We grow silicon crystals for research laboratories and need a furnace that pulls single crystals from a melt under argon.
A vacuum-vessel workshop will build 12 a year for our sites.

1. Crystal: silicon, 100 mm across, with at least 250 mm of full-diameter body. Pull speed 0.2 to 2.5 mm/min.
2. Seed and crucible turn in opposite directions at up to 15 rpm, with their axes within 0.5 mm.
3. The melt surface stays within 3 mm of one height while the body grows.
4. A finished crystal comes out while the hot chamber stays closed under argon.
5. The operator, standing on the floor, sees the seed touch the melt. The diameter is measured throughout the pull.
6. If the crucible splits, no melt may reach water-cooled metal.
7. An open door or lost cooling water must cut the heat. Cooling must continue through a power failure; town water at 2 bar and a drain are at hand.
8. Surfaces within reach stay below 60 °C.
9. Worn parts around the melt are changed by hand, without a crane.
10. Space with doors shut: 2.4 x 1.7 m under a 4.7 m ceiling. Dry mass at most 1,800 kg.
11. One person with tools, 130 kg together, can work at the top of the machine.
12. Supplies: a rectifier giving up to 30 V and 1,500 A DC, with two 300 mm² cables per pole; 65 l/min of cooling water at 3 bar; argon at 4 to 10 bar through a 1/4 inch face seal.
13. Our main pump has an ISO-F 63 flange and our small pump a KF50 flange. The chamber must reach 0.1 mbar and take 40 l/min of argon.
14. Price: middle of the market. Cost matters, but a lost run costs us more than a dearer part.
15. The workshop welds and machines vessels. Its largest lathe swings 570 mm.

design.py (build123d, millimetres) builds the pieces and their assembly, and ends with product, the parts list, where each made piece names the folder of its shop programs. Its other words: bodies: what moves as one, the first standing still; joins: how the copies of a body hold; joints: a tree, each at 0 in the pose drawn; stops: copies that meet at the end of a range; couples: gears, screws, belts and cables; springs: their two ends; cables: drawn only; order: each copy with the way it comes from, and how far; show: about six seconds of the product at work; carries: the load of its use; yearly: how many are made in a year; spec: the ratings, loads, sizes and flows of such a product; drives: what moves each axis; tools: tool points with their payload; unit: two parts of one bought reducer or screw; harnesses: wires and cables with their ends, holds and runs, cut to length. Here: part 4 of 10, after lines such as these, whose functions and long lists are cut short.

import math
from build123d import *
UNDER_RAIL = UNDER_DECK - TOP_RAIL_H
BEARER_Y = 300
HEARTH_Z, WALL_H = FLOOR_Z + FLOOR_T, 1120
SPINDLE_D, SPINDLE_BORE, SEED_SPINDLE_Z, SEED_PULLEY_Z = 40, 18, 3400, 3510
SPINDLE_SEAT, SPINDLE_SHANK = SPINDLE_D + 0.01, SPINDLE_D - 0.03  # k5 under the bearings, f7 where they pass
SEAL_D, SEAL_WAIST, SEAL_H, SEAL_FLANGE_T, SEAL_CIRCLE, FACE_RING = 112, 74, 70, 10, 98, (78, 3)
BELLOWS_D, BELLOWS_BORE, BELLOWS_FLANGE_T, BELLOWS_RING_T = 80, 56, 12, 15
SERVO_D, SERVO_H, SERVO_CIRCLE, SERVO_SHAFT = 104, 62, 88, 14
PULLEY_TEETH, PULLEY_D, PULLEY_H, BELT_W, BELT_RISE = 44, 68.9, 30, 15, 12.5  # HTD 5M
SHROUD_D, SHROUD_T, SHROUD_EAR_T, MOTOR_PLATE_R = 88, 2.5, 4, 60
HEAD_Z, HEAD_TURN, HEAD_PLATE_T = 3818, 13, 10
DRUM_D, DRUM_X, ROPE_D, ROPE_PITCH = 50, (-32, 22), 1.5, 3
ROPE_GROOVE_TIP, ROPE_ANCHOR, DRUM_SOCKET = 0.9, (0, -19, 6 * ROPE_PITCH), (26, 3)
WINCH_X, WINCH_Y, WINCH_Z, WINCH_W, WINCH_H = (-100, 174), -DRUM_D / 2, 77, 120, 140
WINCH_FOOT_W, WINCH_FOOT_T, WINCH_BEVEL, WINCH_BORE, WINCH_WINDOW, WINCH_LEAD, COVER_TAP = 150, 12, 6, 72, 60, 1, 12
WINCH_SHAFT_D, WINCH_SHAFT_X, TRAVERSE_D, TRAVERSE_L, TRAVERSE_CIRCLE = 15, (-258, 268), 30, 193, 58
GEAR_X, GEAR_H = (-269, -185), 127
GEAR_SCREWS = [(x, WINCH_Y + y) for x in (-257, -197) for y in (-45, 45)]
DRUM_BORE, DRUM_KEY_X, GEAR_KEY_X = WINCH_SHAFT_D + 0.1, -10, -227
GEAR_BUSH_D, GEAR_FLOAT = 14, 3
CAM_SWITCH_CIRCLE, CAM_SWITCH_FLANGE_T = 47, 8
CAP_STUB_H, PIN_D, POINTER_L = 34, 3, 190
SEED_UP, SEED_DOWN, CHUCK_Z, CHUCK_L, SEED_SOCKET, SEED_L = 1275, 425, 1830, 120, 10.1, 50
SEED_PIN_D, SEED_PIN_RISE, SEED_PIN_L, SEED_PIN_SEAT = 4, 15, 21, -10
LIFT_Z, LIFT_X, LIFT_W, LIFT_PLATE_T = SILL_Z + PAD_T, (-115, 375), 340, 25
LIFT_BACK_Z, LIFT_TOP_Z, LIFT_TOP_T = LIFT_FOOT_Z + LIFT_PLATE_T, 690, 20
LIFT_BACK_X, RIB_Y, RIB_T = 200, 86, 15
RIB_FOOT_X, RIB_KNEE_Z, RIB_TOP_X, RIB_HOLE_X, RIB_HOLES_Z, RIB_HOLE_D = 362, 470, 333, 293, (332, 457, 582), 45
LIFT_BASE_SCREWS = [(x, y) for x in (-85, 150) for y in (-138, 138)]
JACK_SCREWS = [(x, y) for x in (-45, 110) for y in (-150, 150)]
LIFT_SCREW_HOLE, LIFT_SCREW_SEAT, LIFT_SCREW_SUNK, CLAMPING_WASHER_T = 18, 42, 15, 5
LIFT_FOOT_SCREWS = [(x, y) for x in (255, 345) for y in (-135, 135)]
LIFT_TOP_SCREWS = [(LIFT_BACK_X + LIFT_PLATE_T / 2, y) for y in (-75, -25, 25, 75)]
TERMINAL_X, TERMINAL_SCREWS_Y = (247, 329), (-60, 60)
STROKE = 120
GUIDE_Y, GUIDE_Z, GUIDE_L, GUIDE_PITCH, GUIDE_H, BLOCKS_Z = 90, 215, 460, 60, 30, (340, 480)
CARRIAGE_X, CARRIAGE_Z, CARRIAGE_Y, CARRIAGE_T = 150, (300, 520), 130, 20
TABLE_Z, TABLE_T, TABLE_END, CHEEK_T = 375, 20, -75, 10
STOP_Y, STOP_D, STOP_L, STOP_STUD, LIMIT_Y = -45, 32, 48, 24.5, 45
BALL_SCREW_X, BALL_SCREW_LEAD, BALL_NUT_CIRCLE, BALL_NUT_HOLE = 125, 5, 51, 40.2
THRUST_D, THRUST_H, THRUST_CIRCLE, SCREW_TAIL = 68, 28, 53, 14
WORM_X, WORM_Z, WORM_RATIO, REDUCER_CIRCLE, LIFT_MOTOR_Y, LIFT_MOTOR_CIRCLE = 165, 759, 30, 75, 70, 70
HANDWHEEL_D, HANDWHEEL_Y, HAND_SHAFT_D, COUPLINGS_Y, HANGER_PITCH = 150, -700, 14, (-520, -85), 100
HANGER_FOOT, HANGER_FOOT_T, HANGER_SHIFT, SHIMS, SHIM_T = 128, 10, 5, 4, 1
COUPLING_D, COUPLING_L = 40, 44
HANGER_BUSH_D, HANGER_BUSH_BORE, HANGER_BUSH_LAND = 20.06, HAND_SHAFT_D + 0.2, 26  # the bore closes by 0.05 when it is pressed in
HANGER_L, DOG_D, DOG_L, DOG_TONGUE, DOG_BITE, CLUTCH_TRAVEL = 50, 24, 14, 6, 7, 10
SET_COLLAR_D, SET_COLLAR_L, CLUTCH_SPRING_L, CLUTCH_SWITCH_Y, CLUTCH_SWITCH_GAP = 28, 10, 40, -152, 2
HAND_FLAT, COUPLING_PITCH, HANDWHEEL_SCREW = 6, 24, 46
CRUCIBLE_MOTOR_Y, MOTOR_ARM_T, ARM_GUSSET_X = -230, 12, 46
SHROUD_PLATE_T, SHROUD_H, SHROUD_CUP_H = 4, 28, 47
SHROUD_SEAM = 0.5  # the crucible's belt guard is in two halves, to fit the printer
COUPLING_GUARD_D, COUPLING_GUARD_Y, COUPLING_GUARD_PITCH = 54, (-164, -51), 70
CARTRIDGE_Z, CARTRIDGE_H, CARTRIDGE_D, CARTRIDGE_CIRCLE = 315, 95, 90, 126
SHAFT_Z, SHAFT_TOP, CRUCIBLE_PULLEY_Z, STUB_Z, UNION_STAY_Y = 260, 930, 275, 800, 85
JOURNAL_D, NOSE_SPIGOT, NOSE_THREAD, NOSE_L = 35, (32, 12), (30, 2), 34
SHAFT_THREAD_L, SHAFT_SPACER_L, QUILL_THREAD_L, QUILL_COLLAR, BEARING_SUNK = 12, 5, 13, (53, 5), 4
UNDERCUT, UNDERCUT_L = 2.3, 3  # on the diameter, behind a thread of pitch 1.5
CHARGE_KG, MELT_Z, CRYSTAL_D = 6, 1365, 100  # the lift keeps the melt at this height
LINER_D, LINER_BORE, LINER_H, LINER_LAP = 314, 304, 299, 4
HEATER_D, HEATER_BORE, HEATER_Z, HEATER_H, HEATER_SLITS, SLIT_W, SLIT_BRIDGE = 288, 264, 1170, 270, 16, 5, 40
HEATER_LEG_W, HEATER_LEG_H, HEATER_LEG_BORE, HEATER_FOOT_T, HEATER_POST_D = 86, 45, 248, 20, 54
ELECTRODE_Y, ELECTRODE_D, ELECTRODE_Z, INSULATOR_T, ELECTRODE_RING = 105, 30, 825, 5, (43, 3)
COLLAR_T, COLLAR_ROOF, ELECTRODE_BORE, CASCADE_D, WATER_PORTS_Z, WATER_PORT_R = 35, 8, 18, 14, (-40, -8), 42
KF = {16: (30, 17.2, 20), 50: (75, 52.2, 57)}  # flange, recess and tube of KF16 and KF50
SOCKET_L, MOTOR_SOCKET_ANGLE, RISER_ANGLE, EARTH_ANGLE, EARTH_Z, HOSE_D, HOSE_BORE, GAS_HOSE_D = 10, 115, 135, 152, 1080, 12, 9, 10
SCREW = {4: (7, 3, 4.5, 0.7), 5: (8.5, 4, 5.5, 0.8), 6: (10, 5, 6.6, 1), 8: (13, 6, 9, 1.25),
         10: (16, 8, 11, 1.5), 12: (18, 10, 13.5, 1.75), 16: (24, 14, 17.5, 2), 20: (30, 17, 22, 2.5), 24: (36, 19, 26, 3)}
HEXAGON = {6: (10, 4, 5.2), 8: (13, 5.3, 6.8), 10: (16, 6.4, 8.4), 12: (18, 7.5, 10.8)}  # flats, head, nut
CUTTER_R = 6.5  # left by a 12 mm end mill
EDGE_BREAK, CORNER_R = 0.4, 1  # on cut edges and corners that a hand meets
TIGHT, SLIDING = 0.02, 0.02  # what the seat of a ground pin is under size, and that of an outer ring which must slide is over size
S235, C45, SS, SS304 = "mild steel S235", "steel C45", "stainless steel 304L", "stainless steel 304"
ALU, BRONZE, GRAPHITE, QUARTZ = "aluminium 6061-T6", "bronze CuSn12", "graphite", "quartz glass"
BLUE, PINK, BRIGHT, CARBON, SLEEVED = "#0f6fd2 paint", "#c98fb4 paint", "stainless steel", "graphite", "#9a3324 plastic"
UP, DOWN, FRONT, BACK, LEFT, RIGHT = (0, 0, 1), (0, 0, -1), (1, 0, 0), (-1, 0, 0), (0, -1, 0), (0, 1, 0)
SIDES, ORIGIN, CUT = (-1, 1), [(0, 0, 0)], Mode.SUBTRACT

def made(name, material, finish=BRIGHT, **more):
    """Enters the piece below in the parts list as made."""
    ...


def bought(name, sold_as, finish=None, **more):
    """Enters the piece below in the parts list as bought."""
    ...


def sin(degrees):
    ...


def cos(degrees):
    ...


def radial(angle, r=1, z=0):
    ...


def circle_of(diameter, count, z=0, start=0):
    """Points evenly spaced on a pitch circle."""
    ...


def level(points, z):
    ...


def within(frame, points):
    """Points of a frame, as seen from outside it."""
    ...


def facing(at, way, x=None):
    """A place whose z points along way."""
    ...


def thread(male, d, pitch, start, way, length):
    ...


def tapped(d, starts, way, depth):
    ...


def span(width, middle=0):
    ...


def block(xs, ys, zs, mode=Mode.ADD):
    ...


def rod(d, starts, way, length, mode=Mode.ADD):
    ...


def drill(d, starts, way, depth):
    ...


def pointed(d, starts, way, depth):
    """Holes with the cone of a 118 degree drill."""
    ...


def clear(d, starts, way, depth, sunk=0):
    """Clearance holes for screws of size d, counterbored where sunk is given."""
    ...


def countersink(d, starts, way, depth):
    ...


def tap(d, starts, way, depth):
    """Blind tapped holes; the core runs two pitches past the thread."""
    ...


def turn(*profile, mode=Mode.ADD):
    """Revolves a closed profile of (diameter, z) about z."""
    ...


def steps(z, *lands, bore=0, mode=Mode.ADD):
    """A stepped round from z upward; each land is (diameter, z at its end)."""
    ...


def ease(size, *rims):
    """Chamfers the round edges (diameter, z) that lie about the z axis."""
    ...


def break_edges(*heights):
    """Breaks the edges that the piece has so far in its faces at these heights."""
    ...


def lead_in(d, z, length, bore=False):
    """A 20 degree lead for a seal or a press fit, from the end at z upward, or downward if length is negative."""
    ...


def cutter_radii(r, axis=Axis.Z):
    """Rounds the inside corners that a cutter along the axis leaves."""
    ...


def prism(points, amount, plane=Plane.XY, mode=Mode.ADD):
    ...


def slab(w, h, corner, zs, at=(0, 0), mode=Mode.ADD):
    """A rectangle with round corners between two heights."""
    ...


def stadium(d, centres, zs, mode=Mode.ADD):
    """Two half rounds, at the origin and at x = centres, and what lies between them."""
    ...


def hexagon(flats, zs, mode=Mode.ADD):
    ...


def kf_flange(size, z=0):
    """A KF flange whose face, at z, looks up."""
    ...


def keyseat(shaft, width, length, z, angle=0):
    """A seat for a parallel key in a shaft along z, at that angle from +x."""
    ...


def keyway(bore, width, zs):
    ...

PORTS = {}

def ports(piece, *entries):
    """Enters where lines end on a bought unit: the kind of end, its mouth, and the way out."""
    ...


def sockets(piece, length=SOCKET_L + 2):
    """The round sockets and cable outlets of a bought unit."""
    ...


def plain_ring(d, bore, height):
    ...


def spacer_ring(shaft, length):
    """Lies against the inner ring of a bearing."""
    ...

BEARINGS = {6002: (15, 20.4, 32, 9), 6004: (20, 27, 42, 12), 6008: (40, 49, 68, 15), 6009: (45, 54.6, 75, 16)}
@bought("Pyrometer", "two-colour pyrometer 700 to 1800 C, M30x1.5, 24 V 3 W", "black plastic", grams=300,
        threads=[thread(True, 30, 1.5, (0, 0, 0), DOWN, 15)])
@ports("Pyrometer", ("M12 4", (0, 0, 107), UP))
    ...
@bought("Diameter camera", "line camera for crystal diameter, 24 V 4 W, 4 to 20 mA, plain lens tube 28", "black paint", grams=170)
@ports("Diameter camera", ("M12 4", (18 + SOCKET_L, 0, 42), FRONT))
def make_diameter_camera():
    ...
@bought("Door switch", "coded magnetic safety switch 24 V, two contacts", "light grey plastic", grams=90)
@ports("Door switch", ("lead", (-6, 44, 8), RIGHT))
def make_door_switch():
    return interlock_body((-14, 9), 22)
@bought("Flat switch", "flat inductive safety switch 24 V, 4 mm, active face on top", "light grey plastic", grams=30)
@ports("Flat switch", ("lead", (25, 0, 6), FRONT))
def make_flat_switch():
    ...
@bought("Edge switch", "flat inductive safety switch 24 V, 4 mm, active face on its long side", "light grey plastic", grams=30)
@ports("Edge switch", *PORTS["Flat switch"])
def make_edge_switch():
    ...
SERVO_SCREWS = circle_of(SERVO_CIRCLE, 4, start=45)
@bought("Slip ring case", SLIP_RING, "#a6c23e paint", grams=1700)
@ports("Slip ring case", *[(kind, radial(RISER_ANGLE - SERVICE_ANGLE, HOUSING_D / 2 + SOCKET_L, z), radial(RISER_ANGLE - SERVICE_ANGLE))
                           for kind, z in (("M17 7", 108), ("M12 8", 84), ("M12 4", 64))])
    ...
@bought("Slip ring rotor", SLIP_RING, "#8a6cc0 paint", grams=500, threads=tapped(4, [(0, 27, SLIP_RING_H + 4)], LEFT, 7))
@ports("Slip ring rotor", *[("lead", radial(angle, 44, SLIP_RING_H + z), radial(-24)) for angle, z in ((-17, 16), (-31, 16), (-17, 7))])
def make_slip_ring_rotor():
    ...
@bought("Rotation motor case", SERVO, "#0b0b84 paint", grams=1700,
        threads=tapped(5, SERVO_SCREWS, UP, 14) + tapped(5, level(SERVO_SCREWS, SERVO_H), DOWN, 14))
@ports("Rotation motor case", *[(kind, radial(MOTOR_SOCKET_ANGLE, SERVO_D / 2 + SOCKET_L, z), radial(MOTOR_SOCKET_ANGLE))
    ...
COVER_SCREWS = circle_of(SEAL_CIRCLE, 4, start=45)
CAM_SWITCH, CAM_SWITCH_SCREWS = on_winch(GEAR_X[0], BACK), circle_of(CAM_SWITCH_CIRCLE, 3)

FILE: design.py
@made("Traverse screw", SS304, threads=[thread(True, TRAVERSE_D, ROPE_PITCH, (0, 0, TRAVERSE_L), DOWN, 85)])
def make_traverse_screw():
    with BuildPart() as screw:
        steps(-DRUM_SOCKET[1], (DRUM_SOCKET[0] - 0.05, TRAVERSE_L - 85), (TRAVERSE_D, TRAVERSE_L), bore=21)
        ease(2, (TRAVERSE_D, TRAVERSE_L))
        ease(0.5, (DRUM_SOCKET[0] - 0.05, -DRUM_SOCKET[1]))
    return screw.part


@made("Drum", SS304)
def make_drum():
    """Its z is the head's x. The rope leaves the groove at z = 0, on the -y side."""
    start, end = DRUM_X
    with BuildPart(mode=Mode.PRIVATE) as one_turn:
        with BuildLine():
            Helix(ROPE_PITCH, ROPE_PITCH, DRUM_D / 2)
        with BuildSketch(Plane.XZ):
            root = (DRUM_D - ROPE_D) / 2
            tip, mouth = ROPE_GROOVE_TIP / 2, ROPE_GROOVE_TIP / 2 + 1.5 * sin(30) / cos(30)
            Polygon((root, -tip), (root + 1.5, -mouth), (root + 1.5, mouth), (root, tip), align=None)
        sweep(is_frenet=True)
    with BuildPart() as drum:
        steps(start, (DRUM_D + 1, end))
        with Locations(*[Pos(0, 0, k * ROPE_PITCH) * Rot(0, 0, -90) for k in range(start // ROPE_PITCH - 1, end // ROPE_PITCH + 1)]):
            add(one_turn.part, mode=CUT)
        steps(start, (DRUM_SOCKET[0], end), mode=CUT)  # takes the bush, and centres the traverse screw
        drill(2, [ROPE_ANCHOR], LEFT, DRUM_D)  # the rope's end passes here to its ferrule
        drill(6, level([ROPE_ANCHOR], end), DOWN, 8)
    return drum.part


@made("Drum bush", BRONZE, "bronze")
def make_drum_bush():
    """Slides on shaft and key, in a film of PFPE vacuum grease. Its press fit closes the bore by 0.03 and holds over 50 N m; the crystal takes 2."""
    ends, d = (DRUM_X[0], DRUM_X[1] - DRUM_SOCKET[1]), DRUM_SOCKET[0] + 0.05
    with BuildPart() as bush:
        steps(ends[0], (d, ends[1]), bore=DRUM_BORE)
        lead_in(d, ends[1], -1.5)
        keyway(WINCH_SHAFT_D, 5, ends)
    return bush.part


@made("Winch shaft", "stainless steel 17-4PH")
def make_winch_shaft():
    with BuildPart() as shaft:
        steps(WINCH_SHAFT_X[0], (WINCH_SHAFT_D, WINCH_SHAFT_X[1]))
        chamfer(shaft.edges().filter_by(GeomType.CIRCLE), 1)
        for x in (DRUM_KEY_X, GEAR_KEY_X):
            keyseat(WINCH_SHAFT_D, 5, 56, x)
    return shaft.part


WINCH_SEAL = "magnetic-fluid feedthrough with bearings and clamp collar for a 15 mm shaft"


@bought("Winch seal case", WINCH_SEAL, BRIGHT, grams=1500)
def make_winch_seal_case():
    with BuildPart() as case:
        steps(-3, (WINCH_BORE - 0.05, 0), (SEAL_D, SEAL_FLANGE_T), (64, 62), bore=26.2)
        clear(5, COVER_SCREWS, UP, SEAL_FLANGE_T)
    return case.part


@bought("Winch seal sleeve", WINCH_SEAL, BRIGHT, grams=240, threads=tapped(6, [(18, 0, 70)], BACK, 10))
def make_winch_seal_sleeve():
    with BuildPart() as sleeve:
        steps(-3, (26, 63), (36, 77), bore=WINCH_SHAFT_D + 0.03)
        drill(6, [(0, 0, 70)], FRONT, 18)
    return sleeve.part


WINCH_GEAR = "servo worm gearmotor 230 V 100 W, 1500:1, 30 N m, 2 rpm, self-locking, hollow shaft 15, multi-turn absolute encoder"


@bought("Winch motor case", WINCH_GEAR, "#a3aabb paint", grams=4300,
        threads=tapped(6, level(GEAR_SCREWS, GEAR_FLOAT), UP, 12) + tapped(4, within(CAM_SWITCH, CAM_SWITCH_SCREWS), FRONT, 10))
@ports("Winch motor case", *[(kind, (sum(GEAR_X) / 2 + 21 + SOCKET_L, y, WINCH_Z - 40), FRONT) for kind, y in (("M17 7", 132), ("M12 8", 106))])
def make_winch_motor_case():
    """In the head's frame: the worm box, and behind it the planetary stage and the motor."""
    middle, back = sum(GEAR_X) / 2, WINCH_Y + 62
    with BuildPart() as case:
        block(GEAR_X, span(124, WINCH_Y), (GEAR_FLOAT, GEAR_H))
        chamfer(case.edges().filter_by(Axis.X), 4)
        for y in span(78, WINCH_Y):  # pockets between the ribs of the output side
            for zs in ((20, 50), (102, 120)):
                block((GEAR_X[1] - 6, GEAR_X[1]), span(32, y), zs, CUT)
        rod(70, [(GEAR_X[1] - 6, WINCH_Y, WINCH_Z)], FRONT, 10)
        drill(30.2, [CAM_SWITCH.position], FRONT, 92)
        drill(4, within(CAM_SWITCH, CAM_SWITCH_SCREWS), FRONT, 10)
        drill(61, [(middle - 10.1, WINCH_Y, WINCH_Z)], FRONT, 20.2)
        drill(6, level(GEAR_SCREWS, GEAR_FLOAT), UP, 12)
        rod(62, [(middle, back, WINCH_Z - 40)], RIGHT, 55)
        block(span(42, middle), (back + 55, back + 140), span(42, WINCH_Z - 40))
        rod(14, [(middle, WINCH_Y - 30, GEAR_H)], UP, 8)  # oil plug
        sockets("Winch motor case")
    return case.part


@bought("Winch motor output", WINCH_GEAR, "steel", grams=680)
def make_winch_motor_output():
    length = (GEAR_X[0] + 3, GEAR_X[1] + 6)
    with BuildPart() as output:
        steps(length[0], (30, GEAR_KEY_X - 10), (60, GEAR_KEY_X + 10), (30, length[1]), bore=WINCH_SHAFT_D + 0.03)
        keyway(WINCH_SHAFT_D, 5, length)
    return output.part


GEARED_SWITCH = "geared cam limit switch 12.5:1, two cams set by worm screws, two snap contacts 24 V"


@bought("Cam switch case", GEARED_SWITCH, "white plastic", grams=150)
@ports("Cam switch case", ("M8 4", (0, 19 + SOCKET_L, 40), RIGHT))
def make_cam_switch_case():
    """Counts the drum's turns: the seed's whole travel turns its cams by 312 degrees. They repeat within 0.3 degrees, 2 mm of rope,
    and are set under the cap to cut the winch 10 mm past each end of its range."""
    with BuildPart() as case:
        steps(-2, (30.1, 0), (56, CAM_SWITCH_FLANGE_T), (38, 60), (40, 80))
        fillet(case.edges().sort_by(Axis.Z)[-1], 4)
        steps(-2, (6.1, 9.9), (12.2, 14.1), (6.1, 22), mode=CUT)
        clear(4, CAM_SWITCH_SCREWS, UP, CAM_SWITCH_FLANGE_T)
        sockets("Cam switch case")
    return case.part


@bought("Cam switch spindle", GEARED_SWITCH, "steel", grams=15)
def make_cam_switch_spindle():
    """Its key lies in the free end of the gear's hollow shaft."""
    with BuildPart() as spindle:
        steps(GEAR_X[0] - WINCH_SHAFT_X[0], (WINCH_SHAFT_D, -2.5), (6, 10), (12, 14), (6, 21))
        block((0, WINCH_SHAFT_D / 2 + 2), span(5), (-10, -2.5))
    return spindle.part


GEAR_MOUNT = "two-piece rubber mount with a steel sleeve, M6, for a hole of 14 in a plate of 10"


@bought("Mount rubber", GEAR_MOUNT, "black rubber", material="rubber EPDM")
def make_mount_rubber():
    """Half of a mount. The gearmotor finds its place on the winch shaft; four mounts take its weight and torque without forcing the shaft."""
    with BuildPart() as rubber:
        steps(0.5 - HEAD_PLATE_T / 2, (GEAR_BUSH_D, 0), (20, GEAR_FLOAT), bore=9)
    return rubber.part


@bought("Mount sleeve", GEAR_MOUNT, "zinc steel", grams=4)
def make_mount_sleeve():
    return plain_ring(9, SCREW[6][2], HEAD_PLATE_T + 2 * GEAR_FLOAT)


@made("Cap stub", ALU, "aluminium")
def make_cap_stub():
    with BuildPart() as stub:
        steps(-CAP_STUB_H, (68, -14), (KF[50][2], -3))
        kf_flange(50)  # KF50
        drill(40, ORIGIN, DOWN, CAP_STUB_H)
    return stub.part


@made("Head cap", SS)
def make_head_cap():
    with BuildPart() as cap:
        steps(-14, (12, -3))
        kf_flange(50)  # KF50
        drill(PIN_D - TIGHT, [(0, 0, -14)], UP, 8)  # for the pointer
    return cap.part


@made("Pointer", SS304)
def make_pointer():
    """Stands on the axis; its run-out shows how the head is centred."""
    with BuildPart() as pin:
        steps(0, (PIN_D, POINTER_L))
        ease(0.4, (PIN_D, 0), (PIN_D, POINTER_L))
    return pin.part


SEED_PIN_TAP = [(0, SEED_SOCKET / 2 - 1, SEED_PIN_RISE)], RIGHT, 8


@made("Seed chuck", "molybdenum", "steel", threads=tapped(SEED_PIN_D, *SEED_PIN_TAP))
def make_seed_chuck():
    with BuildPart() as chuck:
        turn((0, 0), (18, 0), (28, 30), (28, CHUCK_L - 20), (14, CHUCK_L), (0, CHUCK_L))
        drill(SEED_SOCKET, ORIGIN, UP, 30)
        drill(SCREW[SEED_PIN_D][0] + 1.5, [(0, SEED_PIN_SEAT, SEED_PIN_RISE)], LEFT, 4)
        drill(SEED_PIN_D + 0.1, [(0, 0, SEED_PIN_RISE)], LEFT, 14)
        drill(SEED_PIN_D, *SEED_PIN_TAP)
        drill(2, [(0, 0, CHUCK_L)], DOWN, 15)  # the rope ends in a ferrule in the cross hole
        drill(8, [(0, -14, CHUCK_L - 16)], RIGHT, 28)
    return chuck.part


@made("Seed pin", "molybdenum", "steel", threads=[thread(True, SEED_PIN_D, 0.7, (0, 0, 7 - SEED_PIN_L), DOWN, 7)])
def make_seed_pin():
    """Unscrewed for every new seed, which hangs on its plain shank."""
    with BuildPart() as pin:
        steps(-SEED_PIN_L, (SEED_PIN_D, 0), (8, 2))
        ease(0.5, (SEED_PIN_D, -SEED_PIN_L))
        hexagon(5.5, (2, 5))
    return pin.part


@bought("Crystal", "silicon crystal 100 mm on its seed", "dark grey plastic", grams=5700, prop=True)
def make_crystal():
    with BuildPart() as crystal:
        grown = [(10, 0), (4, 6), (4, 30), (CRYSTAL_D, 60), (CRYSTAL_D, 340), (4, 400), (0, 400)]
        turn((0, 29), (10, 29), *[(d, -SEED_L - below) for d, below in grown])
        drill(SEED_PIN_D + 0.1, [(0, -5, SEED_PIN_RISE)], RIGHT, 10)
    return crystal.part

# ---------------------------------------------------------------- crucible lift

GUIDE_HOLES = [GUIDE_L / 2 + (k - 3.5) * GUIDE_PITCH for k in range(8)]
RAIL_LEDGES, LEDGE_H = [span(8, s * (GUIDE_Y - 14)) for s in SIDES], 3
BLOCK_HOLES = [(a, b) for a in span(32) for b in span(36)]
CARRIAGE_SCREWS = [(s * GUIDE_Y + a, z + b) for s in SIDES for z in BLOCKS_Z for a, b in BLOCK_HOLES]
STOPS = [(STOP_Y, CARRIAGE_Z[0] - STOP_D / 2), (STOP_Y, CARRIAGE_Z[1] + STROKE + STOP_D / 2)]
LIMITS = [(LIMIT_Y, CARRIAGE_Z[0] + 2), (LIMIT_Y, CARRIAGE_Z[1] + STROKE - 2)]
SCREW_AXIS = Pos(BALL_SCREW_X, 0, 0)
REDUCER_SCREWS = circle_of(REDUCER_CIRCLE, 4, start=45)
NUT_SCREWS = circle_of(BALL_NUT_CIRCLE, 4, start=45)
STEP_SCREWS, THRUST_SCREWS = [(0, s * 45, 0) for s in SIDES], circle_of(THRUST_CIRCLE, 4, start=45)
REDUCER_Z = LIFT_TOP_Z + LIFT_TOP_T
COUPLING_GUARD_SCREWS = [(x, COUPLING_GUARD_Y[1] - 8) for x in span(COUPLING_GUARD_PITCH)]
TERMINAL_SCREWS = [(sum(TERMINAL_X) / 2, y) for y in TERMINAL_SCREWS_Y]


@made("Lift base", S235, "#eeaad6 paint")
def make_lift_base():
    """Four jack screws set the shaft plumb, and the wide holes let it shift 3 mm each way onto the chamber's axis; it is then shimmed and screwed down."""
    with BuildPart() as base:
        block(LIFT_X, span(LIFT_W), (0, LIFT_PLATE_T))
        break_edges(0, LIFT_PLATE_T)
        drill(LIFT_SCREW_HOLE, level(LIFT_BASE_SCREWS, 0), UP, LIFT_PLATE_T)
        drill(LIFT_SCREW_SEAT, level(LIFT_BASE_SCREWS, LIFT_PLATE_T), DOWN, LIFT_SCREW_SUNK)
        drill(12, level(LIFT_FOOT_SCREWS, 0), UP, LIFT_PLATE_T)
        drill(8, within(SCREW_AXIS, STEP_SCREWS) + level(JACK_SCREWS, 0), UP, LIFT_PLATE_T)
    return base.part


@bought("Clamping washer", "heavy washer DIN 6340 M12, 13 x 35 x 5", "blackened steel", grams=32)
def make_clamping_washer():
    return plain_ring(35, 13, CLAMPING_WASHER_T)


@made("Lift foot", S235, "#b4140c paint")
def make_lift_foot():
    with BuildPart() as foot:
        block((LIFT_BACK_X, LIFT_X[1]), span(LIFT_W), (0, LIFT_PLATE_T))
        break_edges(0, LIFT_PLATE_T)
        clear(12, level(LIFT_FOOT_SCREWS, LIFT_PLATE_T), DOWN, LIFT_PLATE_T, sunk=13)
    return foot.part


def on_back(points):
    """Points (y, z) of the machine on the lift back's guide face."""
    return [(y, z - LIFT_BACK_Z, 0) for y, z in points]


@made("Lift back", S235, "#4a423e paint",
      threads=tapped(20, on_back(STOPS), UP, LIFT_PLATE_T) + [thread(False, 12, 1, spot, UP, LIFT_PLATE_T) for spot in on_back(LIMITS)])
def make_lift_back():
    """Lies flat: x across, y up, the guide face underneath."""
    height, ledge = LIFT_TOP_Z - LIFT_BACK_Z, [(EDGE_BREAK, 0), (EDGE_BREAK + LEDGE_H, -LEDGE_H)]
    with BuildPart() as back:
        block(span(LIFT_W), (0, height), (0, LIFT_PLATE_T))
        break_edges(0, LIFT_PLATE_T)
        for ys in RAIL_LEDGES:  # the rails are set against these
            prism(ledge + [(height - y, z) for y, z in reversed(ledge)], ys[1] - ys[0], Plane.YZ.offset(ys[0]))
        tap(5, on_back([(s * GUIDE_Y, GUIDE_Z + z) for s in SIDES for z in GUIDE_HOLES]), UP, 13)
        drill(20, on_back(STOPS), UP, LIFT_PLATE_T)
        drill(12, on_back(LIMITS), UP, LIFT_PLATE_T)
        tap(8, [(y, height, x - LIFT_BACK_X) for x, y in LIFT_TOP_SCREWS], LEFT, 18)
    return back.part


@made("Lift rib", S235, "#1b17d0 paint")
def make_lift_rib():
    """Lies flat, with its inner lower corner at the origin."""
    x, z = LIFT_BACK_X + LIFT_PLATE_T, LIFT_BACK_Z
    with BuildPart() as rib:
        prism([(0, 0), (RIB_FOOT_X - x, 0), (RIB_FOOT_X - x, RIB_KNEE_Z - z), (RIB_TOP_X - x, LIFT_TOP_Z - z), (0, LIFT_TOP_Z - z)], RIB_T)
        drill(RIB_HOLE_D, [(RIB_HOLE_X - x, hole - z, 0) for hole in RIB_HOLES_Z], UP, RIB_T)
        break_edges(0, RIB_T)
    return rib.part


@made("Lift top", S235, "#9c4fc4 paint")
def make_lift_top():
    with BuildPart() as top:
        block((BALL_SCREW_X - 50, RIB_TOP_X), span(2 * RIB_Y + RIB_T), (0, LIFT_TOP_T))
        break_edges(0, LIFT_TOP_T)
        drill(34, [(BALL_SCREW_X, 0, 0)], UP, LIFT_TOP_T)
        drill(42 + SLIDING, [(BALL_SCREW_X, 0, 0)], UP, 13)  # bearing 6004 floats in this seat, free of thrust
        clear(6, within(SCREW_AXIS, REDUCER_SCREWS), UP, LIFT_TOP_T)
        clear(8, level(LIFT_TOP_SCREWS, LIFT_TOP_T), DOWN, LIFT_TOP_T, sunk=9)
        tap(5, level(TERMINAL_SCREWS + within(Pos(WORM_X, 0, 0), COUPLING_GUARD_SCREWS), LIFT_TOP_T), DOWN, 12)
    return top.part


@bought("Terminal box", "sensor junction box 170 x 82 x 36 with four M12 sockets", "#b6e6f5 plastic", grams=280)
@ports("Terminal box", *[(kind, (x, 85 + SOCKET_L, 18), RIGHT) for kind, x in (("M12 8", -30), ("M12 4", -12), ("M12 4", 6))],
       ("M12 4", (-12, -85 - SOCKET_L, 18), LEFT))
def make_terminal_box():
    with BuildPart() as box:
        slab(TERMINAL_X[1] - TERMINAL_X[0], 170, 4, (0, 36))
        clear(5, [(0, y, 36) for y in TERMINAL_SCREWS_Y], DOWN, 36, sunk=20)
        sockets("Terminal box")
    return box.part


GUIDE = "linear guide size 20, rail 460 with two blocks"


@bought("Guide rail", GUIDE, "steel", grams=1020)
def make_guide_rail():
    """Lies along y, on z = 0."""
    with BuildPart() as rail:
        block(span(20), (0, GUIDE_L), (0, 17.5))
        for s in SIDES:
            block((s * 7.5, s * 10), (0, GUIDE_L), (7, 12), CUT)
        clear(5, [(0, y, 17.5) for y in GUIDE_HOLES], DOWN, 17.5, sunk=8.5)
    return rail.part


@bought("Guide block", GUIDE, "steel", grams=300, threads=tapped(5, level(BLOCK_HOLES, GUIDE_H), DOWN, 7))
def make_guide_block():
    with BuildPart() as runner:
        block(span(44), span(77), (4.6, GUIDE_H))
        block(span(20.1), span(77), (0, 17.55), CUT)
        for s in SIDES:
            block((s * 7.55, s * 11), span(77), (7.05, 11.95))
        drill(5, level(BLOCK_HOLES, GUIDE_H), DOWN, 7)
        rod(7, [(0, 38.5, 24)], RIGHT, 9)  # grease nipple
    return runner.part


@made("Stop pin", C45, "blackened steel", threads=[thread(True, 20, 2.5, (0, 0, -4), DOWN, STOP_STUD - 4)])
def make_stop_pin():
    """Bears the 12 kN at which the handwheel's coupling slips."""
    with BuildPart() as pin:
        steps(-STOP_STUD, (20, -4), (16.4, 0), (STOP_D, STOP_L))
        ease(1.6, (20, -STOP_STUD), (STOP_D, STOP_L))
        drill(8, [(-STOP_D / 2, 0, 18)], FRONT, STOP_D)  # for a tommy bar
    return pin.part


@bought("Limit switch", "inductive proximity switch M12x1, 24 V, 4 mm", "brass", grams=25, threads=[thread(True, 12, 1, (0, 0, 0), UP, 52)])
@ports("Limit switch", ("lead", (0, 0, 62), UP))
def make_limit_switch():
    with BuildPart() as switch:
        steps(0, (12, 52), (10, 62))
    return switch.part


@made("Carriage plate", S235, "#3c3a36 paint")
def make_carriage_plate():
    with BuildPart() as plate:
        block(span(2 * CARRIAGE_Y), (0, CARRIAGE_Z[1] - CARRIAGE_Z[0]), (0, CARRIAGE_T))
        clear(5, [(y, z - CARRIAGE_Z[0], 0) for y, z in CARRIAGE_SCREWS], UP, CARRIAGE_T)
    return plate.part


@made("Carriage table", S235, "#e9d4ee paint", threads=tapped(10, [(0, UNION_STAY_Y, 0)], UP, TABLE_T))
def make_carriage_table():
    with BuildPart() as table:
        block((TABLE_END, CARRIAGE_X), span(2 * CARRIAGE_Y), (0, TABLE_T))
        break_edges(0, TABLE_T)
        drill(CARTRIDGE_D, ORIGIN, UP, TABLE_T)
        ease(1, (CARTRIDGE_D, TABLE_T))
        drill(8, circle_of(CARTRIDGE_CIRCLE, 4, start=45), UP, TABLE_T)
        drill(BALL_NUT_HOLE, [(BALL_SCREW_X, 0, 0)], UP, TABLE_T)
        drill(6, within(SCREW_AXIS, NUT_SCREWS), UP, TABLE_T)
        drill(10, [(0, UNION_STAY_Y, 0)], UP, TABLE_T)
    return table.part


@made("Carriage cheek", S235, "#e9d4ee paint")
def make_carriage_cheek():
    with BuildPart() as cheek:
        prism([(TABLE_END, 0), (CARRIAGE_X, 0), (CARRIAGE_X, 120), (CARRIAGE_X - 20, 120), (50, 42), (TABLE_END, 42)], CHEEK_T)
    return cheek.part


@made("Motor arm", S235, "#f3b0cc paint")
def make_motor_arm():
    """About the motor's axis; its slots tension the belt."""
    with BuildPart() as arm:
        block(span(SERVO_D), (-SERVO_D / 2, -CRUCIBLE_MOTOR_Y - CARRIAGE_Y), (0, MOTOR_ARM_T))
        drill(60, ORIGIN, UP, MOTOR_ARM_T)
        with BuildSketch():
            with Locations(*SERVO_SCREWS):
                SlotCenterToCenter(5, 5.5, rotation=90)
        extrude(amount=MOTOR_ARM_T, mode=CUT)
    return arm.part


@made("Arm gusset", S235, "#7a2cc0 paint")
def make_arm_gusset():
    with BuildPart() as gusset:
        prism([(0, 0), (0, 48), (-110, 4), (-110, 0)], 8, Plane.XY.offset(-4))
    return gusset.part


SHROUD_SCREWS = [(x, y, 0) for x in span(140, -CRUCIBLE_MOTOR_Y / 2) for y in span(SHROUD_D + 8)]
SHROUD_PLATE_SCREWS = within(Pos(-CRUCIBLE_MOTOR_Y, 0, 0), SERVO_SCREWS)


@made("Guard plate", ALU, PINK)
def make_guard_plate():
    """Roofs the crucible's belt, from the spindle's axis along +x, and shifts with the motor when the belt is tensioned."""
    with BuildPart() as plate:
        stadium(SERVO_D, -CRUCIBLE_MOTOR_Y, (0, SHROUD_PLATE_T))
        drill(80, ORIGIN, UP, SHROUD_PLATE_T)  # passes the spindle's pulley
        drill(SERVO_SHAFT + 4, [(-CRUCIBLE_MOTOR_Y, 0, 0)], UP, SHROUD_PLATE_T)
        countersink(5, SHROUD_PLATE_SCREWS, UP, SHROUD_PLATE_T)
        drill(4, SHROUD_SCREWS, UP, SHROUD_PLATE_T)
    return plate.part


def shroud_half(hole=0):
    """Hangs under the guard plate: a cup round the pulley, and a tray that is shallow enough to pass over the water union's flow switch."""
    middle = -CRUCIBLE_MOTOR_Y / 2
    with BuildPart() as half:
        slab(16, SERVO_D + 2, 4, (-SHROUD_EAR_T, 0), at=(SHROUD_SCREWS[0][0], 0))
        for wall, mode in ((0, Mode.ADD), (SHROUD_T, CUT)):
            stadium(SHROUD_D - 2 * wall, middle, (wall - SHROUD_H, 0), mode)
            rod(SHROUD_D - 2 * wall, ORIGIN, DOWN, SHROUD_CUP_H - wall, mode)
        split(bisect_by=Plane.YZ.offset(middle - SHROUD_SEAM / 2), keep=Keep.BOTTOM)
        if hole:
            drill(hole, ORIGIN, DOWN, SHROUD_CUP_H)
        clear(4, SHROUD_SCREWS[:2], DOWN, SHROUD_EAR_T)
    return half.part


@made("Crucible belt guard", "PA12", PINK)
def make_crucible_belt_guard():
    return shroud_half(57)  # round the ring nut


@made("Motor pulley guard", "PA12", PINK)
def make_motor_pulley_guard():
    return shroud_half()


BALL_SCREW = "ball screw 25 x 5 with flanged nut, ends machined"
SCREW_KEY_Z = WORM_Z - LIFT_BACK_Z


@bought("Ball screw", BALL_SCREW, "steel", grams=2200, threads=[thread(True, 20, 1, (0, 0, 0), DOWN, SCREW_TAIL)])
def make_ball_screw():
    length = LIFT_TOP_Z - LIFT_BACK_Z
    with BuildPart() as screw:
        steps(-SCREW_TAIL, (20, THRUST_H), (25, length), (20, length + 12), (18, length + 100))
        keyseat(18, 6, 32, SCREW_KEY_Z)
    return screw.part


@bought("Ball nut", BALL_SCREW, "steel", grams=380)
def make_ball_nut():
    with BuildPart() as nut:
        steps(-10, (62, 0), (40, 41), bore=25.1)
        block(span(48), span(62), (-10, 41), Mode.INTERSECT)
        clear(6, NUT_SCREWS, DOWN, 10)
        rod(7, [(0, 28, -5)], RIGHT, 13)  # grease nipple
    return nut.part


@made("Step block", C45, "blackened steel")
def make_step_block():
    with BuildPart() as step:
        slab(THRUST_D + 4, 112, 6, (0, LIFT_PLATE_T))
        drill(38, ORIGIN, UP, LIFT_PLATE_T)  # clears the ball screw's lock nut
        tap(6, level(THRUST_SCREWS, LIFT_PLATE_T), DOWN, 14)  # for bearing ZKLF2068
        clear(8, level(STEP_SCREWS, LIFT_PLATE_T), DOWN, LIFT_PLATE_T, sunk=9)
    return step.part


THRUST_BEARING = "two-way axial angular contact bearing ZKLF2068-2RS, static rating 47 kN"


@bought("Thrust bearing outer", THRUST_BEARING, "steel", grams=500)
def make_thrust_bearing_outer():
    with BuildPart() as ring:
        steps(0, (THRUST_D, THRUST_H), bore=35)
        clear(6, THRUST_SCREWS, UP, THRUST_H)
    return ring.part


@bought("Thrust bearing inner", THRUST_BEARING, "steel", grams=110)
def make_thrust_bearing_inner():
    return plain_ring(34.5, 20, THRUST_H)


REDUCER = "worm reducer size 40, 30:1, hollow output 18, through input 14"
WORM_OFFSET = (WORM_X - BALL_SCREW_X, 0, WORM_Z - REDUCER_Z)
LIFT_MOTOR_SCREWS = circle_of(LIFT_MOTOR_CIRCLE, 4, start=45)
REDUCER_FLANGE = within(Pos(*WORM_OFFSET) * facing((0, LIFT_MOTOR_Y, 0), RIGHT, FRONT), LIFT_MOTOR_SCREWS)


@bought("Reducer case", REDUCER, "#a3aabb paint", grams=1700, threads=tapped(6, REDUCER_SCREWS, UP, 12) + tapped(5, REDUCER_FLANGE, LEFT, 14))
def make_reducer_case():
    x, _, z = WORM_OFFSET
    with BuildPart() as case:
        steps(0, (90, 10))
        block((-48, x + 31), span(100), (10, 88))
        block(span(62, x), (50, LIFT_MOTOR_Y), span(62, z))
        steps(0, (30.2, z - 10.1), (57, z + 10.1), (30.2, 88), mode=CUT)
        drill(24.2, [(x, -50, z)], RIGHT, 50 + LIFT_MOTOR_Y)
        drill(6, REDUCER_SCREWS, UP, 12)
        drill(5, REDUCER_FLANGE, LEFT, 14)
    return case.part


@bought("Reducer output", REDUCER, "steel", grams=560)
def make_reducer_output():
    with BuildPart() as output:
        steps(2, (30, WORM_OFFSET[2] - 10), (55.5, WORM_OFFSET[2] + 10), (30, 88), bore=18.03)
        keyway(18, 6, (2, 88))
    return output.part


@bought("Reducer worm", REDUCER, "steel", grams=300)
def make_reducer_worm():
    """Its z is the machine's y."""
    with BuildPart() as worm:
        steps(COUPLINGS_Y[1], (HAND_SHAFT_D, -50), (24, LIFT_MOTOR_Y - 2))
        drill(14.03, [(0, 0, LIFT_MOTOR_Y)], DOWN, 31)
        keyway(14, 5, (LIFT_MOTOR_Y - 31, LIFT_MOTOR_Y))
        block((HAND_FLAT, HAND_SHAFT_D), span(HAND_SHAFT_D), (COUPLINGS_Y[1], COUPLINGS_Y[1] + COUPLING_PITCH), CUT)
    return worm.part


LIFT_MOTOR = "servo motor 230 V 200 W, 0.64 N m, 3000 rpm, flange 60, brake with hand release"


@bought("Lift motor case", LIFT_MOTOR, "black paint", grams=1400)
@ports("Lift motor case", ("M17 7", (14, 0, 135 + SOCKET_L), UP), ("M12 8", (-14, 0, 135 + SOCKET_L), UP))
def make_lift_motor_case():
    with BuildPart() as case:
        slab(60, 60, 4, (0, 135))
        drill(14.1, ORIGIN, UP, 20)
        clear(5, LIFT_MOTOR_SCREWS, UP, 8)
        drill(18, circle_of(LIFT_MOTOR_CIRCLE + 6, 4, 8, 45), UP, 127)
        sockets("Lift motor case")
    return case.part


@bought("Lift motor shaft", LIFT_MOTOR, "steel", grams=60)
def make_lift_motor_shaft():
    with BuildPart() as shaft:
        steps(-30, (14, 20))
        block((0, 9), span(5), (-27, -7))
    return shaft.part


@made("Coupling", C45, "#8c1c9c paint")
def make_coupling():
    with BuildPart() as sleeve:
        steps(-COUPLING_L / 2, (COUPLING_D, COUPLING_L / 2), bore=HAND_SHAFT_D + 0.03)
        ease(0.8, *[(d, z) for d in (COUPLING_D, HAND_SHAFT_D + 0.03) for z in span(COUPLING_L)])
        drill(6, [(0, 0, z) for z in span(COUPLING_PITCH)], FRONT, COUPLING_D / 2)
    return sleeve.part


@bought("Slip coupling", "friction slip coupling, set to 0.6 N m, bores 14", "steel", grams=330,
        threads=tapped(6, [(COUPLING_D / 2, 0, z) for z in span(COUPLING_PITCH)], BACK, (COUPLING_D - HAND_SHAFT_D) / 2))
def make_slip_coupling():
    """Keeps the handwheel from overloading the lift, which takes 0.2 N m."""
    with BuildPart() as coupling:  # both hubs as one piece
        steps(-COUPLING_L / 2, (COUPLING_D, COUPLING_L / 2), bore=HAND_SHAFT_D + 0.03)
        drill(6, [(0, 0, z) for z in span(COUPLING_PITCH)], FRONT, COUPLING_D / 2)
    return coupling.part


DOG_Y = COUPLINGS_Y[1] - COUPLING_L / 2 - DOG_L
HAND_SHAFT_L = DOG_Y + DOG_BITE - CLUTCH_TRAVEL - COUPLINGS_Y[0]
CLUTCH_SPRING_Y = -BEARER_Y - HANGER_L / 2 - CLUTCH_SPRING_L


@made("Clutch dog", C45, "blackened steel")
def make_clutch_dog():
    """Turns with the worm. The hand shaft's tongue is in its slot only while the wheel is pushed in; else wheel and shafts stand still."""
    length = DOG_L + COUPLING_L / 2
    with BuildPart() as dog:
        steps(0, (DOG_D, DOG_L), (HAND_SHAFT_D, length))
        ease(0.8, (DOG_D, 0), (HAND_SHAFT_D, length))
        block(span(DOG_D), span(DOG_TONGUE + 2), (0, DOG_BITE + 1), CUT)
        block((HAND_FLAT, HAND_SHAFT_D), span(HAND_SHAFT_D), span(14, length - COUPLING_PITCH / 2), CUT)
    return dog.part


@bought("Set collar", "set collar 14 x 28 x 10, steel", "blackened steel", grams=34,
        threads=tapped(4, [(SET_COLLAR_D / 2, 0, SET_COLLAR_L / 2)], BACK, (SET_COLLAR_D - HAND_SHAFT_D) / 2))
def make_set_collar():
    with BuildPart() as collar:
        steps(0, (SET_COLLAR_D, SET_COLLAR_L), bore=HAND_SHAFT_D + 0.03)
        drill(4, [(0, 0, SET_COLLAR_L / 2)], FRONT, SET_COLLAR_D)
    return collar.part


@bought("Clutch spring", "compression spring 1.6 x 19.6 x 55 free, 8 coils, ground ends, 1.5 N/mm, stainless", BRIGHT, grams=8)
def make_clutch_spring():
    """Holds the handwheel out with 22 N; 37 N push it home."""
    wire, r, coils = 1.6, 9, 8
    with BuildPart() as spring:
        with BuildLine():
            coil = Helix(CLUTCH_SPRING_L / coils, CLUTCH_SPRING_L, r)
        with BuildSketch(Plane(origin=coil @ 0, z_dir=coil % 0)):
            Circle(wire / 2)
        sweep(is_frenet=True)
        block(span(4 * r), span(4 * r), (0, CLUTCH_SPRING_L), Mode.INTERSECT)
    return spring.part


SWITCH_NUT_T, NUT_TRAP_Z = 6, COUPLING_GUARD_D / 2 + 1
CLUTCH_BOSS = (0, CLUTCH_SWITCH_Y, NUT_TRAP_Z + SWITCH_NUT_T + SHROUD_EAR_T)


@made("Coupling guard", "PA12", "#9c4fc4 paint")
def make_coupling_guard():
    """About the worm's axis, which runs along y. Its switch sees a collar on the hand shaft, and lets the motor run only with the handwheel out."""
    (near, far), foot, boss = COUPLING_GUARD_Y, REDUCER_Z - WORM_Z, CLUTCH_BOSS
    with BuildPart() as guard:
        rod(COUPLING_GUARD_D, [(0, far, 0)], LEFT, far - near)
        slab(28, 22, 3, (0, boss[2]), boss[:2])
        block(span(HEXAGON[12][0] + 0.6), span(24, boss[1]), (NUT_TRAP_Z - 0.5, NUT_TRAP_Z + SWITCH_NUT_T), CUT)  # traps the switch's inner nut
        block(span(20), (far - 16, far), (foot, 0))
        block(span(COUPLING_GUARD_PITCH + 12), (far - 16, far), (foot, foot + SHROUD_EAR_T))
        drill(COUPLING_GUARD_D - 2 * SHROUD_T, [(0, far, 0)], LEFT, far - near - SHROUD_T)
        drill(HAND_SHAFT_D + 4, [(0, far, 0)], LEFT, far - near)
        drill(12.5, [boss], DOWN, boss[2])
        clear(5, level(COUPLING_GUARD_SCREWS, foot), UP, SHROUD_EAR_T)
    return guard.part


def hand_shaft(length, *flats):
    """Each flat takes a set screw."""
    with BuildPart() as shaft:
        steps(0, (HAND_SHAFT_D, length))
        ease(0.8, (HAND_SHAFT_D, 0), (HAND_SHAFT_D, length))
        for z in flats:
            block((HAND_FLAT, HAND_SHAFT_D), span(HAND_SHAFT_D), span(14, z), CUT)
    return shaft.part


@made("Hand shaft", SS304)
def make_hand_shaft():
    with BuildPart() as shaft:
        add(hand_shaft(HAND_SHAFT_L, COUPLING_PITCH / 2))
        for s in SIDES:
            block((s * DOG_TONGUE / 2, s * HAND_SHAFT_D), span(HAND_SHAFT_D), (HAND_SHAFT_L - DOG_BITE, HAND_SHAFT_L), CUT)
    return shaft.part


@made("Handwheel shaft", SS304)
def make_handwheel_shaft():
    length = COUPLINGS_Y[0] - HANDWHEEL_Y - 12
    return hand_shaft(length, HANDWHEEL_SCREW - 12, length - COUPLING_PITCH / 2)


HANGER_TOP = UNDER_RAIL - WORM_Z - SHIMS * SHIM_T


@made("Shaft hanger", S235, "#b43cc8 paint")
def make_shaft_hanger():
    """About the shaft, which runs along y. Once the lift is aligned, slots and shims bring it onto the worm's axis,
    and the shaft's collars set the clutch's gap."""
    foot = HANGER_TOP - HANGER_FOOT_T
    with BuildPart() as hanger:
        rod(56, [(0, -HANGER_L / 2, 0)], RIGHT, HANGER_L)
        block(span(56), span(HANGER_L), (0, HANGER_TOP))
        block(span(HANGER_FOOT), span(HANGER_L), (foot, HANGER_TOP))
        cutter_radii(CUTTER_R, Axis.Y)
        drill(20, [(0, -HANGER_L / 2, 0)], RIGHT, HANGER_L)
        with BuildSketch(Plane.XY.offset(foot)):
            with GridLocations(HANGER_PITCH, 0, 2, 1):
                SlotCenterToCenter(2 * HANGER_SHIFT, SCREW[6][2])
        extrude(amount=HANGER_FOOT_T, mode=CUT)
    return hanger.part


@made("Hanger shim", SS304)
def make_hanger_shim():
    with BuildPart() as shim:
        block(span(HANGER_FOOT), span(HANGER_L), (0, SHIM_T))
        clear(6, [(x, 0, 0) for x in span(HANGER_PITCH)], UP, SHIM_T)
    return shim.part


@made("Hanger bush", BRONZE, "bronze")
def make_hanger_bush():
    with BuildPart() as bush:
        steps(0, (HANGER_BUSH_D, HANGER_L), bore=HANGER_BUSH_BORE)
        pointed(HAND_SHAFT_D + 1, [(0, 0, HANGER_L)], DOWN, HANGER_L - HANGER_BUSH_LAND)  # relieved, so that the welded stand does not bind the shaft
        lead_in(HANGER_BUSH_D, 0, 1.5)
    return bush.part


@bought("Handwheel", "disc handwheel 150, bore 14, with revolving handle", "white paint", grams=620, threads=tapped(6, [(18, 0, HANDWHEEL_SCREW)], BACK, 11))
def make_handwheel():
    """Its face is at z = 0, its hub toward +z."""
    with BuildPart() as wheel:
        turn((HAND_SHAFT_D + 0.03, 12), (36, 12), (40, 16), (104, 16), (112, 0), (HANDWHEEL_D, 0), (HANDWHEEL_D, 24), (36, 26), (36, 55),
             (HAND_SHAFT_D + 0.03, 55))
        fillet([e for e in wheel.edges().filter_by(GeomType.CIRCLE) if e.radius > 55], 7)
        rod(16, [(HANDWHEEL_D / 2 - 12, 0, 8)], DOWN, 58)
        drill(6, [(0, 0, HANDWHEEL_SCREW)], FRONT, 18)
    return wheel.part


# ---------------------------------------------------------------- crucible spindle

CARTRIDGE_TOP = CARTRIDGE_Z + CARTRIDGE_H
LIFT_BELLOWS_Z = (CARTRIDGE_TOP + SEAL_H + BELLOWS_FLANGE_T, STUB_Z - BELLOWS_FLANGE_T)
SHAFT_L = SHAFT_TOP - SHAFT_Z
UNION_THREAD, SPIDER_SEAT, WATER_BORE, LANCE = (27, 18), (25, 40), (20, SHAFT_L + NOSE_L - 8), (12, 10)
QUILL_D, _, QUILL_BEARING_D, QUILL_BEARING_W = BEARINGS[6009]
QUILL_Z, QUILL_TOP, QUILL_BORE = CRUCIBLE_PULLEY_Z + PULLEY_H, CARTRIDGE_TOP - 1, JOURNAL_D + 0.01
LOWER_BEARING_Z, UPPER_BEARING_Z = CARTRIDGE_Z + BEARING_SUNK, QUILL_TOP - QUILL_COLLAR[1] - QUILL_BEARING_W
QUILL_SEATS = ((QUILL_D, QUILL_THREAD_L + UNDERCUT_L, LOWER_BEARING_Z + QUILL_BEARING_W - QUILL_Z),  # js5, so that the nut can shift this ring
               (QUILL_D + 0.01, UPPER_BEARING_Z - QUILL_Z, UPPER_BEARING_Z + QUILL_BEARING_W - QUILL_Z))  # k5


@made("Crucible housing", C45, "#38d884 paint")
def make_crucible_housing():
    """Both outer rings slide in their seats, so that the quill's ring nut sets the bearings free of play."""
    neck, seat = TABLE_Z + TABLE_T - CARTRIDGE_Z, QUILL_BEARING_D + SLIDING
    with BuildPart() as housing:
        steps(0, (CARTRIDGE_D - 0.04, neck), (142, CARTRIDGE_H))
        steps(0, (seat, BEARING_SUNK + QUILL_BEARING_W), (68, UPPER_BEARING_Z - CARTRIDGE_Z), (seat, CARTRIDGE_H), mode=CUT)  # seats of two bearings 6009
        ease(0.5, (CARTRIDGE_D - 0.04, 0), (seat, 0), (seat, CARTRIDGE_H), (142, CARTRIDGE_H))
        clear(8, circle_of(CARTRIDGE_CIRCLE, 4, neck, 45), UP, CARTRIDGE_H - neck)
        drill(6, circle_of(SEAL_CIRCLE, 4, neck), UP, CARTRIDGE_H - neck)
    return housing.part


@made("Crucible quill", C45, "blackened steel", threads=[thread(True, QUILL_D, 1.5, (0, 0, 0), UP, QUILL_THREAD_L)])
def make_crucible_quill():
    """Carries both bearings, which are pressed on and set on the bench. The lower one overhangs the undercut, which leaves the nut 2 mm of take-up."""
    (lower, lower_start, lower_end), (upper, upper_start, upper_end) = QUILL_SEATS
    length = QUILL_TOP - QUILL_Z
    with BuildPart() as quill:
        steps(0, (QUILL_D, QUILL_THREAD_L), (QUILL_D - UNDERCUT, lower_start), (lower, lower_end), (QUILL_D - 0.5, upper_start),
              (upper, upper_end), (QUILL_COLLAR[0], length), bore=QUILL_BORE)
        ease(1, (QUILL_D, 0))
        ease(0.5, (QUILL_BORE, 0), (QUILL_BORE, length), (QUILL_COLLAR[0], length))
    return quill.part


@made("Crucible shaft", SS304, threads=[thread(True, JOURNAL_D, 1.5, (0, 0, 0), UP, SHAFT_THREAD_L), thread(False, 27, 1.5, (0, 0, 0), UP, 18),
                                        thread(True, *NOSE_THREAD, (0, 0, SHAFT_L + NOSE_SPIGOT[1] + 4), UP, NOSE_L - NOSE_SPIGOT[1] - 4)])
def make_crucible_shaft():
    """The water runs up into its nose, and its shoulder never rises above the hearth plate. Nothing on it is wider than the seal's bore:
    with union, nut and pulley off, it slides out of quill and seal by hand, up through the chamber, and bellows and housing then come out sideways.
    Its ring nut clamps spacer, pulley and quill against its shoulder, and has 5 mm of thread and undercut to spare."""
    journal, spigot, shoulder = JOURNAL_D - 0.02, NOSE_SPIGOT[0] - 0.06, QUILL_TOP - SHAFT_Z  # g6 in the quill's H7
    with BuildPart() as shaft:
        turn((0, shoulder), (SPINDLE_D - 1.5, shoulder), (SPINDLE_SHANK, shoulder + 2), (SPINDLE_SHANK, SHAFT_L), (0, SHAFT_L))
        steps(0, (JOURNAL_D, SHAFT_THREAD_L), (JOURNAL_D - UNDERCUT, SHAFT_THREAD_L + UNDERCUT_L), (journal, shoulder))
        steps(SHAFT_L, (spigot, SHAFT_L + NOSE_SPIGOT[1]), (27, SHAFT_L + NOSE_SPIGOT[1] + 4), (NOSE_THREAD[0], SHAFT_L + NOSE_L))
        ease(1, (JOURNAL_D, 0), (spigot, SHAFT_L + NOSE_SPIGOT[1]), (NOSE_THREAD[0], SHAFT_L + NOSE_L))
        steps(0, UNION_THREAD, SPIDER_SEAT, WATER_BORE, mode=CUT)
    return shaft.part


@made("Shaft spacer", SS304)
def make_shaft_spacer():
    return spacer_ring(JOURNAL_D, SHAFT_SPACER_L)


@made("Lift bellows", "stainless steel 316L")
def make_lift_bellows():
    return plain_ring(BELLOWS_D, BELLOWS_BORE, LIFT_BELLOWS_Z[1] - LIFT_BELLOWS_Z[0])  # the envelope of its edge-welded leaves


@made("Water lance", SS304)
def make_water_lance():
    return plain_ring(*LANCE, WATER_BORE[1] - 15)


@made("Lance spider", SS304)
def make_lance_spider():
    with BuildPart() as spider:
        steps(0, (SPIDER_SEAT[0] + 0.03, 12), bore=LANCE[0] + 0.1)
        lead_in(SPIDER_SEAT[0] + 0.03, 12, -1)
        drill(4, circle_of(18, 6), UP, 12)
    return spider.part


UNION = "two-way rotary water union M27x1.5, 10 bar, compression ports 12, with flow switch 24 V"


@bought("Union case", UNION, "#33322e paint", grams=1300)
@ports("Union case", ("fitting", (0, 50, -72), RIGHT), ("fitting", (-28, -90, -38), radial(115)), ("M12 4", (-28, -90, -5), radial(125)))
def make_union_case():
    """The shaft's end is the origin; the flow switch sits on the outlet."""
    with BuildPart() as case:
        steps(-90, (60, -14))
        block(span(24), (0, UNION_STAY_Y + 12), (-26, -18))
        rod(22, [(0, 0, -35)], LEFT, 110)
        block(span(50), (-175, -105), (-55, 12))
        rod(22, [(0, 0, -72)], RIGHT, 50)
        _, outlet, way = PORTS["Union case"][1]
        rod(18, [outlet], -Vector(way), 24)
        sockets("Union case", 24)
        drill(36.2, [(0, 0, -14)], DOWN, 30)
        clear(8, [(0, UNION_STAY_Y, -26)], UP, 8)
    return case.part


@bought("Union rotor", UNION, BRIGHT, grams=300, threads=[thread(True, 27, 1.5, (0, 0, 0), UP, 15)])
def make_union_rotor():
    with BuildPart() as rotor:
        steps(-44, (36, -12), (27, 15))
        hexagon(36, (-12, 0))
        drill(12, [(0, 0, 15)], DOWN, 15)
        drill(10, ORIGIN, DOWN, 44)
        drill(4, circle_of(18.5, 6, 15), DOWN, 59)
    return rotor.part


UNION_STAY_L = TABLE_Z - SHAFT_Z + 18


@made("Union stay", SS304, threads=[thread(True, 10, 1.5, (0, 0, UNION_STAY_L + 3), UP, 13)])
def make_union_stay():
    with BuildPart() as stay:
        hexagon(16, (0, UNION_STAY_L))
        steps(UNION_STAY_L, (7.8, UNION_STAY_L + 3), (10, UNION_STAY_L + 16))
        ease(1, (10, UNION_STAY_L + 16))
        tap(8, ORIGIN, UP, 15)
    return stay.part


# ---------------------------------------------------------------- electrodes and hot zone

COLLAR_Z = HEARTH_Z + INSULATOR_T
WATER_TOP = COLLAR_T - COLLAR_ROOF

HEATER_POST_H = HEATER_Z - COLLAR_Z - COLLAR_T
SLITS = [(HEATER_H + SLIT_W, HEATER_LEG_H + SLIT_BRIDGE), (HEATER_LEG_H - SLIT_W, HEATER_H - SLIT_BRIDGE)]  # open end and blind end
LINER_PITCH = (LINER_H - LINER_LAP) / 2
